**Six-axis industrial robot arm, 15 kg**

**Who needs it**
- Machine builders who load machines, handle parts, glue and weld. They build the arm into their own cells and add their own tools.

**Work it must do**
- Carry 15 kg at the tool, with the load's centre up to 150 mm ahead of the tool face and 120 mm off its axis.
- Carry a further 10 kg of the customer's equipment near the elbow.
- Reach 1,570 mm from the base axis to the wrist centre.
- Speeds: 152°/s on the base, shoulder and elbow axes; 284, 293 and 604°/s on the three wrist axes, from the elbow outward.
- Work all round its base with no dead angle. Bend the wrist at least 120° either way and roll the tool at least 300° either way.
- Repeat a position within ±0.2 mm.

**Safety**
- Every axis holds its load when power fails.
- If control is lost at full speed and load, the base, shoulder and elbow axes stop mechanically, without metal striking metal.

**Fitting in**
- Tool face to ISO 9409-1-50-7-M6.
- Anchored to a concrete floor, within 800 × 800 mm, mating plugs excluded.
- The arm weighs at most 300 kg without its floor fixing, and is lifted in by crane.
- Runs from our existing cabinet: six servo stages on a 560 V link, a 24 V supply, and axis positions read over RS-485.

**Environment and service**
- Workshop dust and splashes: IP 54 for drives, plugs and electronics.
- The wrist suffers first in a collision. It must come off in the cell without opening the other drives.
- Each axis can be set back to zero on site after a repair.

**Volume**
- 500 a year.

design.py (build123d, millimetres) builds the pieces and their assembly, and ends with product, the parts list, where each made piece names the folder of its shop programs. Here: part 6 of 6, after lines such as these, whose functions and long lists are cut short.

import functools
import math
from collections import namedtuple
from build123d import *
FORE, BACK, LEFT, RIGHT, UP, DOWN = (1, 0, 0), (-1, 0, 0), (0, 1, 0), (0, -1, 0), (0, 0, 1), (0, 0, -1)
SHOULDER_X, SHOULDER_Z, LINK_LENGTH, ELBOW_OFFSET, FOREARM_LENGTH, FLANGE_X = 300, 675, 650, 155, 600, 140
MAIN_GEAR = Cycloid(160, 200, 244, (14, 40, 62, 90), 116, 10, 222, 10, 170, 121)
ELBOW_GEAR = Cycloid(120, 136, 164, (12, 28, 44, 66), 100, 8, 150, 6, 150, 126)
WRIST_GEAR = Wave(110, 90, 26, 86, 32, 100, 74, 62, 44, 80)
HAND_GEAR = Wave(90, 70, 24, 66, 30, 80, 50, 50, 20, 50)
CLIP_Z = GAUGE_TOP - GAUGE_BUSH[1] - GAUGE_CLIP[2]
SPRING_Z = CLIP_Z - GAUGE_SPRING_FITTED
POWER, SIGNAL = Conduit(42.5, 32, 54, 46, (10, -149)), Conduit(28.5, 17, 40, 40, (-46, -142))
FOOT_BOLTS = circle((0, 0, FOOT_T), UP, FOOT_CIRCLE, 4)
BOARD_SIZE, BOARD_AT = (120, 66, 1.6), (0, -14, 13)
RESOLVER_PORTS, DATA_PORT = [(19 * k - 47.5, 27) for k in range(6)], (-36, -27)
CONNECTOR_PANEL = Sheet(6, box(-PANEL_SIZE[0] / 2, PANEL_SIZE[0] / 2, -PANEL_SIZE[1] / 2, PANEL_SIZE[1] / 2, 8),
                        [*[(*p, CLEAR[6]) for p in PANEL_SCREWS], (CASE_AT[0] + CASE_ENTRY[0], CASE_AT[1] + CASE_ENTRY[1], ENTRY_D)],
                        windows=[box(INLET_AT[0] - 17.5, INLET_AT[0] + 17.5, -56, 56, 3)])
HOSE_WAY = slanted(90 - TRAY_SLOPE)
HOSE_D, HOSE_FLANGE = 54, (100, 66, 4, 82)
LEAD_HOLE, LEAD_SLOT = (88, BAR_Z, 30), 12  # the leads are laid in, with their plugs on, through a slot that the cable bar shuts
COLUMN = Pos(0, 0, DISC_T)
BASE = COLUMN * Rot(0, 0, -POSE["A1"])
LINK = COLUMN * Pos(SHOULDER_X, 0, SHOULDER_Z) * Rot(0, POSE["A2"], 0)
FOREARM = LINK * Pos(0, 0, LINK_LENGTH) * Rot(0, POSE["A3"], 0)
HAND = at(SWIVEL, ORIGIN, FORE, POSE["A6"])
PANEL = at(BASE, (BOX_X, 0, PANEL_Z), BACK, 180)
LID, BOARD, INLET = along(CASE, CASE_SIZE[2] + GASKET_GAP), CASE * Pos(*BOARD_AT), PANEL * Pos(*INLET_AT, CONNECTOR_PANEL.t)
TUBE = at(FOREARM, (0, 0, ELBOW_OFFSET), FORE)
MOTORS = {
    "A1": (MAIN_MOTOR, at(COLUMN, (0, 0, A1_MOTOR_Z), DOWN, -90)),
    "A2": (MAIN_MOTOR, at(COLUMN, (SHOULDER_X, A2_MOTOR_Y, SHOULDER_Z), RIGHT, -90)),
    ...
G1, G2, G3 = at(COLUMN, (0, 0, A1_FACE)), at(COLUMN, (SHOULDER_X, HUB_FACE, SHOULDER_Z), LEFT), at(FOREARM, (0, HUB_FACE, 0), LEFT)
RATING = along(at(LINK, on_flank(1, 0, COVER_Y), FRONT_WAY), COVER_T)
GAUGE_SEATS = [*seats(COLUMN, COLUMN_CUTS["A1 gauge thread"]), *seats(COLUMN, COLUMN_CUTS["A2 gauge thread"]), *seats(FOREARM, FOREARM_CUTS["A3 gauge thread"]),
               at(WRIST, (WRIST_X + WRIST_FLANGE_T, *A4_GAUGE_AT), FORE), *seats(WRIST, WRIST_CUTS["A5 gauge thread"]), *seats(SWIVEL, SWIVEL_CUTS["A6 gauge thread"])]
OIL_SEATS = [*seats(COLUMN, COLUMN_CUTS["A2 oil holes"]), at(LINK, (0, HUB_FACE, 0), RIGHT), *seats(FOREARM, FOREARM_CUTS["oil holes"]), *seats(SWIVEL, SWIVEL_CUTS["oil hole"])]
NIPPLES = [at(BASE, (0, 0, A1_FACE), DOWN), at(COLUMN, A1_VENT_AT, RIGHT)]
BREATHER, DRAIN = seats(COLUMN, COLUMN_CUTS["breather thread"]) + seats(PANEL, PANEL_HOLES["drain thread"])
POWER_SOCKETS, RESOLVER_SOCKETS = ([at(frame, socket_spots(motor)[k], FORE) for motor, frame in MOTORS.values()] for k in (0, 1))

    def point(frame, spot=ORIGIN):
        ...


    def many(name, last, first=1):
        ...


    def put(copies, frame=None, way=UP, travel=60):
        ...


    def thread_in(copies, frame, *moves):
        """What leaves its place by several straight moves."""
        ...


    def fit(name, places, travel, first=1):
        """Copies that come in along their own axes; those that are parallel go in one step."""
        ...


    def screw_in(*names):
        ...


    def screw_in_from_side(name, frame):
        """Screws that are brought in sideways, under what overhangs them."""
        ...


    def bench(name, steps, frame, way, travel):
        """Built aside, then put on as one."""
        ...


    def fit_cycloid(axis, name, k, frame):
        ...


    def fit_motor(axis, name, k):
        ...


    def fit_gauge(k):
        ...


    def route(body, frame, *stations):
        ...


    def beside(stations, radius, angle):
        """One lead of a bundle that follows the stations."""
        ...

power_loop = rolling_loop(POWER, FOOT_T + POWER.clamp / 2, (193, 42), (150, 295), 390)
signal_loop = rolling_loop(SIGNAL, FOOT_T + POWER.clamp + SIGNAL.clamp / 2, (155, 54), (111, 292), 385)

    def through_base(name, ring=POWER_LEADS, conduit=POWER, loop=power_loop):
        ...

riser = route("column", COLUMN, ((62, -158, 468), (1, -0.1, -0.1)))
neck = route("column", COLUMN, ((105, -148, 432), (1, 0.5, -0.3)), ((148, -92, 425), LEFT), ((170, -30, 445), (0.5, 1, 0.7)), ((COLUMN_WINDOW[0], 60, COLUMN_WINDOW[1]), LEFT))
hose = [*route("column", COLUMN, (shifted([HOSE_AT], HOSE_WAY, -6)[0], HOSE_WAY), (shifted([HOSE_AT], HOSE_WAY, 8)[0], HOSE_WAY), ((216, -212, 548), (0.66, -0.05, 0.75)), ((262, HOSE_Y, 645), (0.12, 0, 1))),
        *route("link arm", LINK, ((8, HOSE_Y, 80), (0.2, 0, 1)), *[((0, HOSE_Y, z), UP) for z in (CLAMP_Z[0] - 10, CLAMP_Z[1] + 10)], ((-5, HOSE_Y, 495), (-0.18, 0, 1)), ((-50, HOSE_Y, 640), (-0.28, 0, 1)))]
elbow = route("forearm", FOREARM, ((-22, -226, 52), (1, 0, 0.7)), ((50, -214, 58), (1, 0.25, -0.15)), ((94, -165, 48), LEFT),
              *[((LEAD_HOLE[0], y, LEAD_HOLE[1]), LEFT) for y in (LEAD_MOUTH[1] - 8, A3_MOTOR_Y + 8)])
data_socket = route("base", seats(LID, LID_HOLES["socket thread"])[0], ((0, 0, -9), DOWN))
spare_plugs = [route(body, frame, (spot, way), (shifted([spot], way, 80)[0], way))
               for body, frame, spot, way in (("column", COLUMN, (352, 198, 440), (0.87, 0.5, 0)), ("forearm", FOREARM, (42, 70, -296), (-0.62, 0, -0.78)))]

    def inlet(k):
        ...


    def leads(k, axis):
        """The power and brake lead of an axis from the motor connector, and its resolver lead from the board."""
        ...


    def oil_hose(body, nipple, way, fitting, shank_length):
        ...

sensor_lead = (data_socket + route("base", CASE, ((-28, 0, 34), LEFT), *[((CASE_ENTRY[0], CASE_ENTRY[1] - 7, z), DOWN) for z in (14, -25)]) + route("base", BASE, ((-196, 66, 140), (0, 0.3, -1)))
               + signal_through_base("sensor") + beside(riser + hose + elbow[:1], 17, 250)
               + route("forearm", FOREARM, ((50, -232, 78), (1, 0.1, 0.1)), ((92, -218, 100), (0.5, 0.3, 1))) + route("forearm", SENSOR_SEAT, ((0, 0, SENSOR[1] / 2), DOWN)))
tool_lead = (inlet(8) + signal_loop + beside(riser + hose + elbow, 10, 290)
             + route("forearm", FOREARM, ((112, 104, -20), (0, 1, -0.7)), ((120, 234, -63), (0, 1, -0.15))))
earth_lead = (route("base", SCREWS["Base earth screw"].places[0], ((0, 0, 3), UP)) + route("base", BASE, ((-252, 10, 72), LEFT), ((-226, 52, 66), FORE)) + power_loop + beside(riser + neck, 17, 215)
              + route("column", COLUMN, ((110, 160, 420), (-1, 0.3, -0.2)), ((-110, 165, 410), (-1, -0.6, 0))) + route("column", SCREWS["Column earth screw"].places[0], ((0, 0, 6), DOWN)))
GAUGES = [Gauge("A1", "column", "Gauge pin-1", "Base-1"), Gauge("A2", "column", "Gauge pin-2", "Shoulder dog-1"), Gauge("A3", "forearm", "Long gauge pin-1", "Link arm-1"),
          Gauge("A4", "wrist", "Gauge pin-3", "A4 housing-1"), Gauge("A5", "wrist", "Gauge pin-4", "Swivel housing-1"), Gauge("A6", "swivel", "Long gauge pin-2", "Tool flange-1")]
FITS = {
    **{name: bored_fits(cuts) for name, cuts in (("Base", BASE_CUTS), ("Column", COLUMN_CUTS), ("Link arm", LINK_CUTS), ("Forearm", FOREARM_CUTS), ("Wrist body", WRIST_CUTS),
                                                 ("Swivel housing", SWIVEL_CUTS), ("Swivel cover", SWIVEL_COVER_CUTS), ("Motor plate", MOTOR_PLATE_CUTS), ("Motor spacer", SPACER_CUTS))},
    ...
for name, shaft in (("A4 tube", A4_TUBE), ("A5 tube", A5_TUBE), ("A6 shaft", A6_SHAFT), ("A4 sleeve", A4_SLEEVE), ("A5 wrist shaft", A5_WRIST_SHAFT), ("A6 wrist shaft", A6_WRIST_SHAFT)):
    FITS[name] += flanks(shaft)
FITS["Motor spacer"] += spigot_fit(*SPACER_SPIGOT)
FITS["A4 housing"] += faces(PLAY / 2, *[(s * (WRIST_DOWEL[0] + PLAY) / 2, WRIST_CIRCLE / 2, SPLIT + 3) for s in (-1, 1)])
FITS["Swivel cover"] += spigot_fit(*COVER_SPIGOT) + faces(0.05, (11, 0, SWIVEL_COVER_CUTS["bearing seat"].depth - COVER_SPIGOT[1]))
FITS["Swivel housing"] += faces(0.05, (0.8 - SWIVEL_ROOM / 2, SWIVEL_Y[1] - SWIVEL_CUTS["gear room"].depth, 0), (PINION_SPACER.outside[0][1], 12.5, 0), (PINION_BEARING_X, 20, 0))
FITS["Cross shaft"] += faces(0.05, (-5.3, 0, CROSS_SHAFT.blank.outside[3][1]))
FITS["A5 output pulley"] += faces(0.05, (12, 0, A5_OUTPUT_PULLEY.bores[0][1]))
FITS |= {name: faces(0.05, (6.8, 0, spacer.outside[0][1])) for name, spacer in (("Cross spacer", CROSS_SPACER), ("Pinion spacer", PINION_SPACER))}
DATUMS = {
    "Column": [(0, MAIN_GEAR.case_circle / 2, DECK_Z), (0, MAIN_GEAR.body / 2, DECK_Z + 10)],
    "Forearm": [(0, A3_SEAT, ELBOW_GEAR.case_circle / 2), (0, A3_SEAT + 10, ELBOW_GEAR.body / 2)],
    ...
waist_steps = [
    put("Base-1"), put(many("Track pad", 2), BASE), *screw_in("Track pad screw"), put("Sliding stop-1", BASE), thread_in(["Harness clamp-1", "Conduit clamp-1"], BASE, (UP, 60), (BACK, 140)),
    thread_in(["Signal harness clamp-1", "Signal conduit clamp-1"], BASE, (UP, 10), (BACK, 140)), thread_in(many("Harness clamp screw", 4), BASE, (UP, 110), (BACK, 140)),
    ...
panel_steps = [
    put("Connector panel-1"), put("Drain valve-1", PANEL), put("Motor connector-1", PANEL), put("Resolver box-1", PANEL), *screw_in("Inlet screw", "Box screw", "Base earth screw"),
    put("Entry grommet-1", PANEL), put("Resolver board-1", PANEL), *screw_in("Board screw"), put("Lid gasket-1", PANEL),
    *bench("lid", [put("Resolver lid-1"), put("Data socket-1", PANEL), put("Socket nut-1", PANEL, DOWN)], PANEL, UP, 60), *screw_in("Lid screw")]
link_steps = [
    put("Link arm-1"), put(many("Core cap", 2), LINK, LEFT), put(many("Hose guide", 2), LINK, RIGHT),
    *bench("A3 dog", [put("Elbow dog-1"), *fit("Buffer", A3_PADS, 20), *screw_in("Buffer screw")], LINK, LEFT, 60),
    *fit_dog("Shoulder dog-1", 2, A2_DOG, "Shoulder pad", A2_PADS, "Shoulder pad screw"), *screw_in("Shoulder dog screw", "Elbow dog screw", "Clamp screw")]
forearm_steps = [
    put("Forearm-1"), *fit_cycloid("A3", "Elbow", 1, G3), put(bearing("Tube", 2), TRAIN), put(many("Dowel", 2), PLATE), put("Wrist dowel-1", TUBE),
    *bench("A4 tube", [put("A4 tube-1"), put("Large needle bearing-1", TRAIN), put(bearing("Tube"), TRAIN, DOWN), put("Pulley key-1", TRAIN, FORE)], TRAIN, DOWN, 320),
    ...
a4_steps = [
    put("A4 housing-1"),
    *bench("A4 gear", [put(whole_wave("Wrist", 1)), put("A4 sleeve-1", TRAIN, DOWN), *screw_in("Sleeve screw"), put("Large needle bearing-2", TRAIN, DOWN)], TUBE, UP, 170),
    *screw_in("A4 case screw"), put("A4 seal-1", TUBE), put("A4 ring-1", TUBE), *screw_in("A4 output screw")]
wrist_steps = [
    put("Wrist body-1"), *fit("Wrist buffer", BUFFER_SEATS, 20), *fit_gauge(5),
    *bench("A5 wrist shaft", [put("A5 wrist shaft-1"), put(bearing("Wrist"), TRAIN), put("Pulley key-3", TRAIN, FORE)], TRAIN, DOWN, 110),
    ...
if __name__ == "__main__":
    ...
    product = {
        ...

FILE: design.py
        "springs": [{"copy": f"Gauge spring-{k}", "from": [g.body, point(seat, (0, 0, SPRING_Z))], "to": [f"{g.axis} gauge pin", point(seat, (0, 0, CLIP_Z))]}
                    for k, (g, seat) in enumerate(zip(GAUGES, GAUGE_SEATS), 1)],
        # A4 also turns the drives of A5 and A6, and A5 that of A6, by one turn a turn, which the controller makes good; each follows its own axis only
        "couples": [
            {"follows": "A1 rotor", "drive": "A1", "ratio": -MAIN_GEAR.ratio, "between": ["Main reducer input gear-1", "Main reducer output-1"], "unit": True},
            {"follows": "A2 rotor", "drive": "A2", "ratio": MAIN_GEAR.ratio, "between": ["Main reducer input gear-2", "Main reducer output-2"], "unit": True},
            {"follows": "A3 rotor", "drive": "A3", "ratio": -ELBOW_GEAR.ratio, "between": ["Elbow reducer input gear-1", "Elbow reducer output-1"], "unit": True},
            {"follows": "A4 shaft", "drive": "A4", "ratio": -WRIST_GEAR.ratio, "between": ["Wrist gear wave generator-1", "Wrist gear flexspline-1"], "unit": True},
            {"follows": "A4 rotor", "drive": "A4 shaft", "between": ["A4 motor pulley-1", "A4 tube pulley-1"], "belt": "Motor belt-1"},
            {"follows": "A5 input", "drive": "A5", "ratio": -WRIST_GEAR.ratio, "between": ["Wrist gear wave generator-2", "Wrist gear flexspline-2"], "unit": True},
            {"follows": "A5 shaft", "drive": "A5 input", "ratio": -1, "between": ["A5 input pulley-1", "A5 output pulley-1"], "belt": "A5 belt-1"},
            {"follows": "A5 rotor", "drive": "A5 shaft", "between": ["A5 motor pulley-1", "A5 tube pulley-1"], "belt": "Motor belt-2"},
            {"follows": "A6 input", "drive": "A6", "ratio": -HAND_GEAR.ratio, "between": ["Hand gear wave generator-1", "Hand gear flexspline-1"], "unit": True},
            {"follows": "cross shaft", "drive": "A6 input", "ratio": -1, "between": ["Bevel gear-1", "Bevel gear-2"]},
            {"follows": "A6 shaft", "drive": "cross shaft", "ratio": -1, "between": ["A6 input pulley-1", "A6 output pulley-1"], "belt": "A6 belt-1"},
        ],
        "followers": [{"joint": "sliding stop", "between": ["Sliding stop-1", *many("Stop pad", 2)], "pushed": True}],
        "drives": [
            {"joint": "A1", "by": ["Main motor stator-1", "Main motor rotor-1"], "rated": 970, "peak": 2200, "speed": 152, "brake": True},
            {"joint": "A2", "by": ["Main motor stator-2", "Main motor rotor-2"], "rated": 970, "peak": 2200, "speed": 152, "brake": True},
            {"joint": "A3", "by": ["Elbow motor stator-1", "Elbow motor rotor-1"], "rated": 410, "peak": 1000, "speed": 152, "brake": True},
            {"joint": "A4", "by": ["Wrist motor stator-1", "Wrist motor rotor-1"], "rated": 63, "peak": 137, "speed": 284, "brake": True},
            {"joint": "A5", "by": ["Wrist motor stator-2", "Wrist motor rotor-2"], "rated": 63, "peak": 137, "speed": 293, "brake": True, "with": "A4"},
            {"joint": "A6", "by": ["Wrist motor stator-3", "Wrist motor rotor-3"], "rated": 25, "peak": 56, "speed": 604, "brake": True, "with": "A5"},  # and with A4
        ],
        "tools": [{"on": "Tool flange-1", "at": point(HAND, (0, 0, FLANGE_X)), "payload_kg": 15}],
        # Rails, all fed and fused in the cabinet, which is left out:
        #   six drive stages on a 560 V link, at the motor connector: A1 and A2 7 A (20 A peak), A3 4 A (10 A), A4 to A6 1.5 A (4 A);
        #   24 V 4 A for the six brakes, at the motor connector; 24 V 0.5 A for the resolver board, at the data socket.
        # Each motor has one black lead from the motor connector to its power plug (three phases, earth, two brake cores; 1.5 mm2 on A1 and A2, else 0.75)
        # and one grey lead of screened twisted pairs from its port on the resolver board to its signal plug (excitation, sine, cosine, winding sensor).
        # The board sends the six positions by RS-485 through the data socket, which also takes the proximity sensor to an input of the cabinet.
        # A yellow lead earths the column across the A1 bearing. Three spare leads serve the user's gear: one on the column, two on the forearm.
        # The stop buttons are on cabinet and pendant: they cut the drive stages and the brake rail, and the brakes close.
        # Earth lugs, cable ties and the ribs of the hose are left off
        "cables": [
            {"d": HOSE_D, "finish": "black rubber", "through": hose},
            *[{"d": conduit.d, "finish": "black plastic", "through": loop[1:-1]} for conduit, loop in ((POWER, power_loop), (SIGNAL, signal_loop))],
            {"d": LEAD_HOLE[2] - 2, "finish": "black plastic", "through": elbow[3:]},  # a wrap-round sleeve that lines the way through the forearm
            oil_hose("base", NIPPLES[0], route("base", BASE, ((-20, 25, 150), (-0.3, 0.3, -1)), *[((x, 60, 60), BACK) for x in (-100, -135)]), DRAIN, CONNECTOR_PANEL.t),
            oil_hose("column", NIPPLES[1], route("column", COLUMN, ((58, -165, 434), (0, -1, -0.2)), ((34, -200, 438), (-1, -0.4, 0.4))), BREATHER, 8),
            *[lead for k, axis in enumerate(MOTORS) for lead in leads(k, axis)],
            {"d": 4, "finish": "grey rubber", "through": data_socket + route("base", BOARD, ((*DATA_PORT, BOARD_SIZE[2]), DOWN))},
            {"d": 4, "finish": "light grey plastic", "through": sensor_lead},
            {"d": 4, "finish": "yellow rubber", "through": earth_lead},
            {"d": 9, "finish": "black rubber", "through": inlet(6) + through_base("column spare") + beside(riser + neck, 17, 180) + route("column", COLUMN, ((249, 134, 444), (0.8, 0.6, -0.15))) + spare_plugs[0][:1]},
            {"d": 9, "finish": "black rubber", "through": inlet(7) + through_base("forearm spare") + riser + hose + elbow + route("forearm", FOREARM, ((100, 72, 10), (0.1, 0.1, -1)), ((97, 70, -172), (-0.15, 0, -1))) + spare_plugs[1][:1]},
            *[{"d": 34, "finish": "black plastic", "through": plug} for plug in spare_plugs],
            {"d": 7, "finish": "#b9773a plastic", "through": tool_lead},
        ],
        # The harness comes tested, with its plugs on. It is clamped in the base and fed up through the bare holes of the deck, the largest plugs first, before the column is lowered.
        # The slit grommets and their bands are then laid round it, from the tray.
        "order": [
            put("Floor disc-1"), put(many("Anchor washer", 6), BASE), *screw_in("Anchor bolt", "Floor earth screw"),
            *bench("waist", waist_steps, BASE, UP, 80),
            *[thread_in([f"Foot washer-{k}"], BASE, (UP, 10), ((x, y, 0), 150)) for k, (x, y, _) in enumerate(FOOT_BOLTS, 1)], *screw_in_from_side("Foot bolt", BASE),
            *fit_gauge(1), *fit_gauge(2), *fit("Oil plug", OIL_SEATS[:2], 20), put("Magnetic oil plug-1", COLUMN, LEFT), put("Breather-1", COLUMN), *screw_in("Column earth screw"),
            *fit_cycloid("A2", "Main", 2, G2), put("Oil plug-3", LINK, RIGHT), *fit_motor("A1", "Main", 1), *fit_motor("A2", "Main", 2),
            put("Hose flange-1", COLUMN, HOSE_WAY), *screw_in("Hose flange screw"),
            *bench("link arm", link_steps, LINK, RIGHT, 160), put(many("A2 output washer", 12), LINK, RIGHT), *screw_in("A2 output screw"),
            *bench("forearm", forearm_steps, FOREARM, LEFT, 160), put(many("A3 output washer", 12), LINK, RIGHT), *screw_in("A3 output screw"),
            *bench("wrist", [*a4_steps, *bench("wrist body", wrist_steps, TUBE, UP, 180), *screw_in_from_side("Root screw", TUBE)], TUBE, UP, 40), *screw_in_from_side("Wrist screw", TUBE),
            *fit_gauge(4), *fit("Power plug", POWER_SOCKETS, 15), *fit("Signal plug", RESOLVER_SOCKETS, 15),
            *bench("panel", panel_steps, PANEL, UP, 60), *screw_in("Panel screw"), put("Tray cover-1", COLUMN, RIGHT), *screw_in("Tray screw"),
            *bench("cable cover", [put("Cable cover-1"), put("Rating plate-1", RATING), put(many("Rivet", 2), RATING)], LINK, RIGHT, 170), *screw_in("Cable cover screw"),
        ],
        "show": [
            {"move": {"A1": -55, "A2": 70, "A3": -5, "A4": 17, "A5": 59, "A6": 0}, "seconds": 1.3},
            {"move": {"A2": 35, "A3": -30, "A5": 119}, "seconds": 0.8},
            {"move": {"A1": 70, "A4": 107, "A5": -50, "A6": 180}, "seconds": 1.5},
            {"move": {"A2": 80, "A3": -20, "A4": 17, "A5": 64, "A6": -90}, "seconds": 1.2},
            {"move": {"A1": 0, "A2": 0, "A3": 0, "A4": 0, "A5": 0, "A6": 0}, "seconds": 1.3},
        ],
        "tolerances": {
            **{name: {"general": "ISO 2768-mK", "features": features, **({"datums": DATUMS[name]} if name in DATUMS else {})} for name, features in FITS.items()},
            "together": [["Forearm", "Motor plate"]],
        },
        "stands": False,
        "mounted": ["Floor disc-1", *many("Anchor bolt", 6)],
        "spec": {"grams": 228000 + 66000, "ip": 54, "mates": [["Tool flange-1", "PCD 50"]]},  # the arm, and the floor disc as drawn; IP 54 is that of drives, plugs and board: the cable ways are open
    }
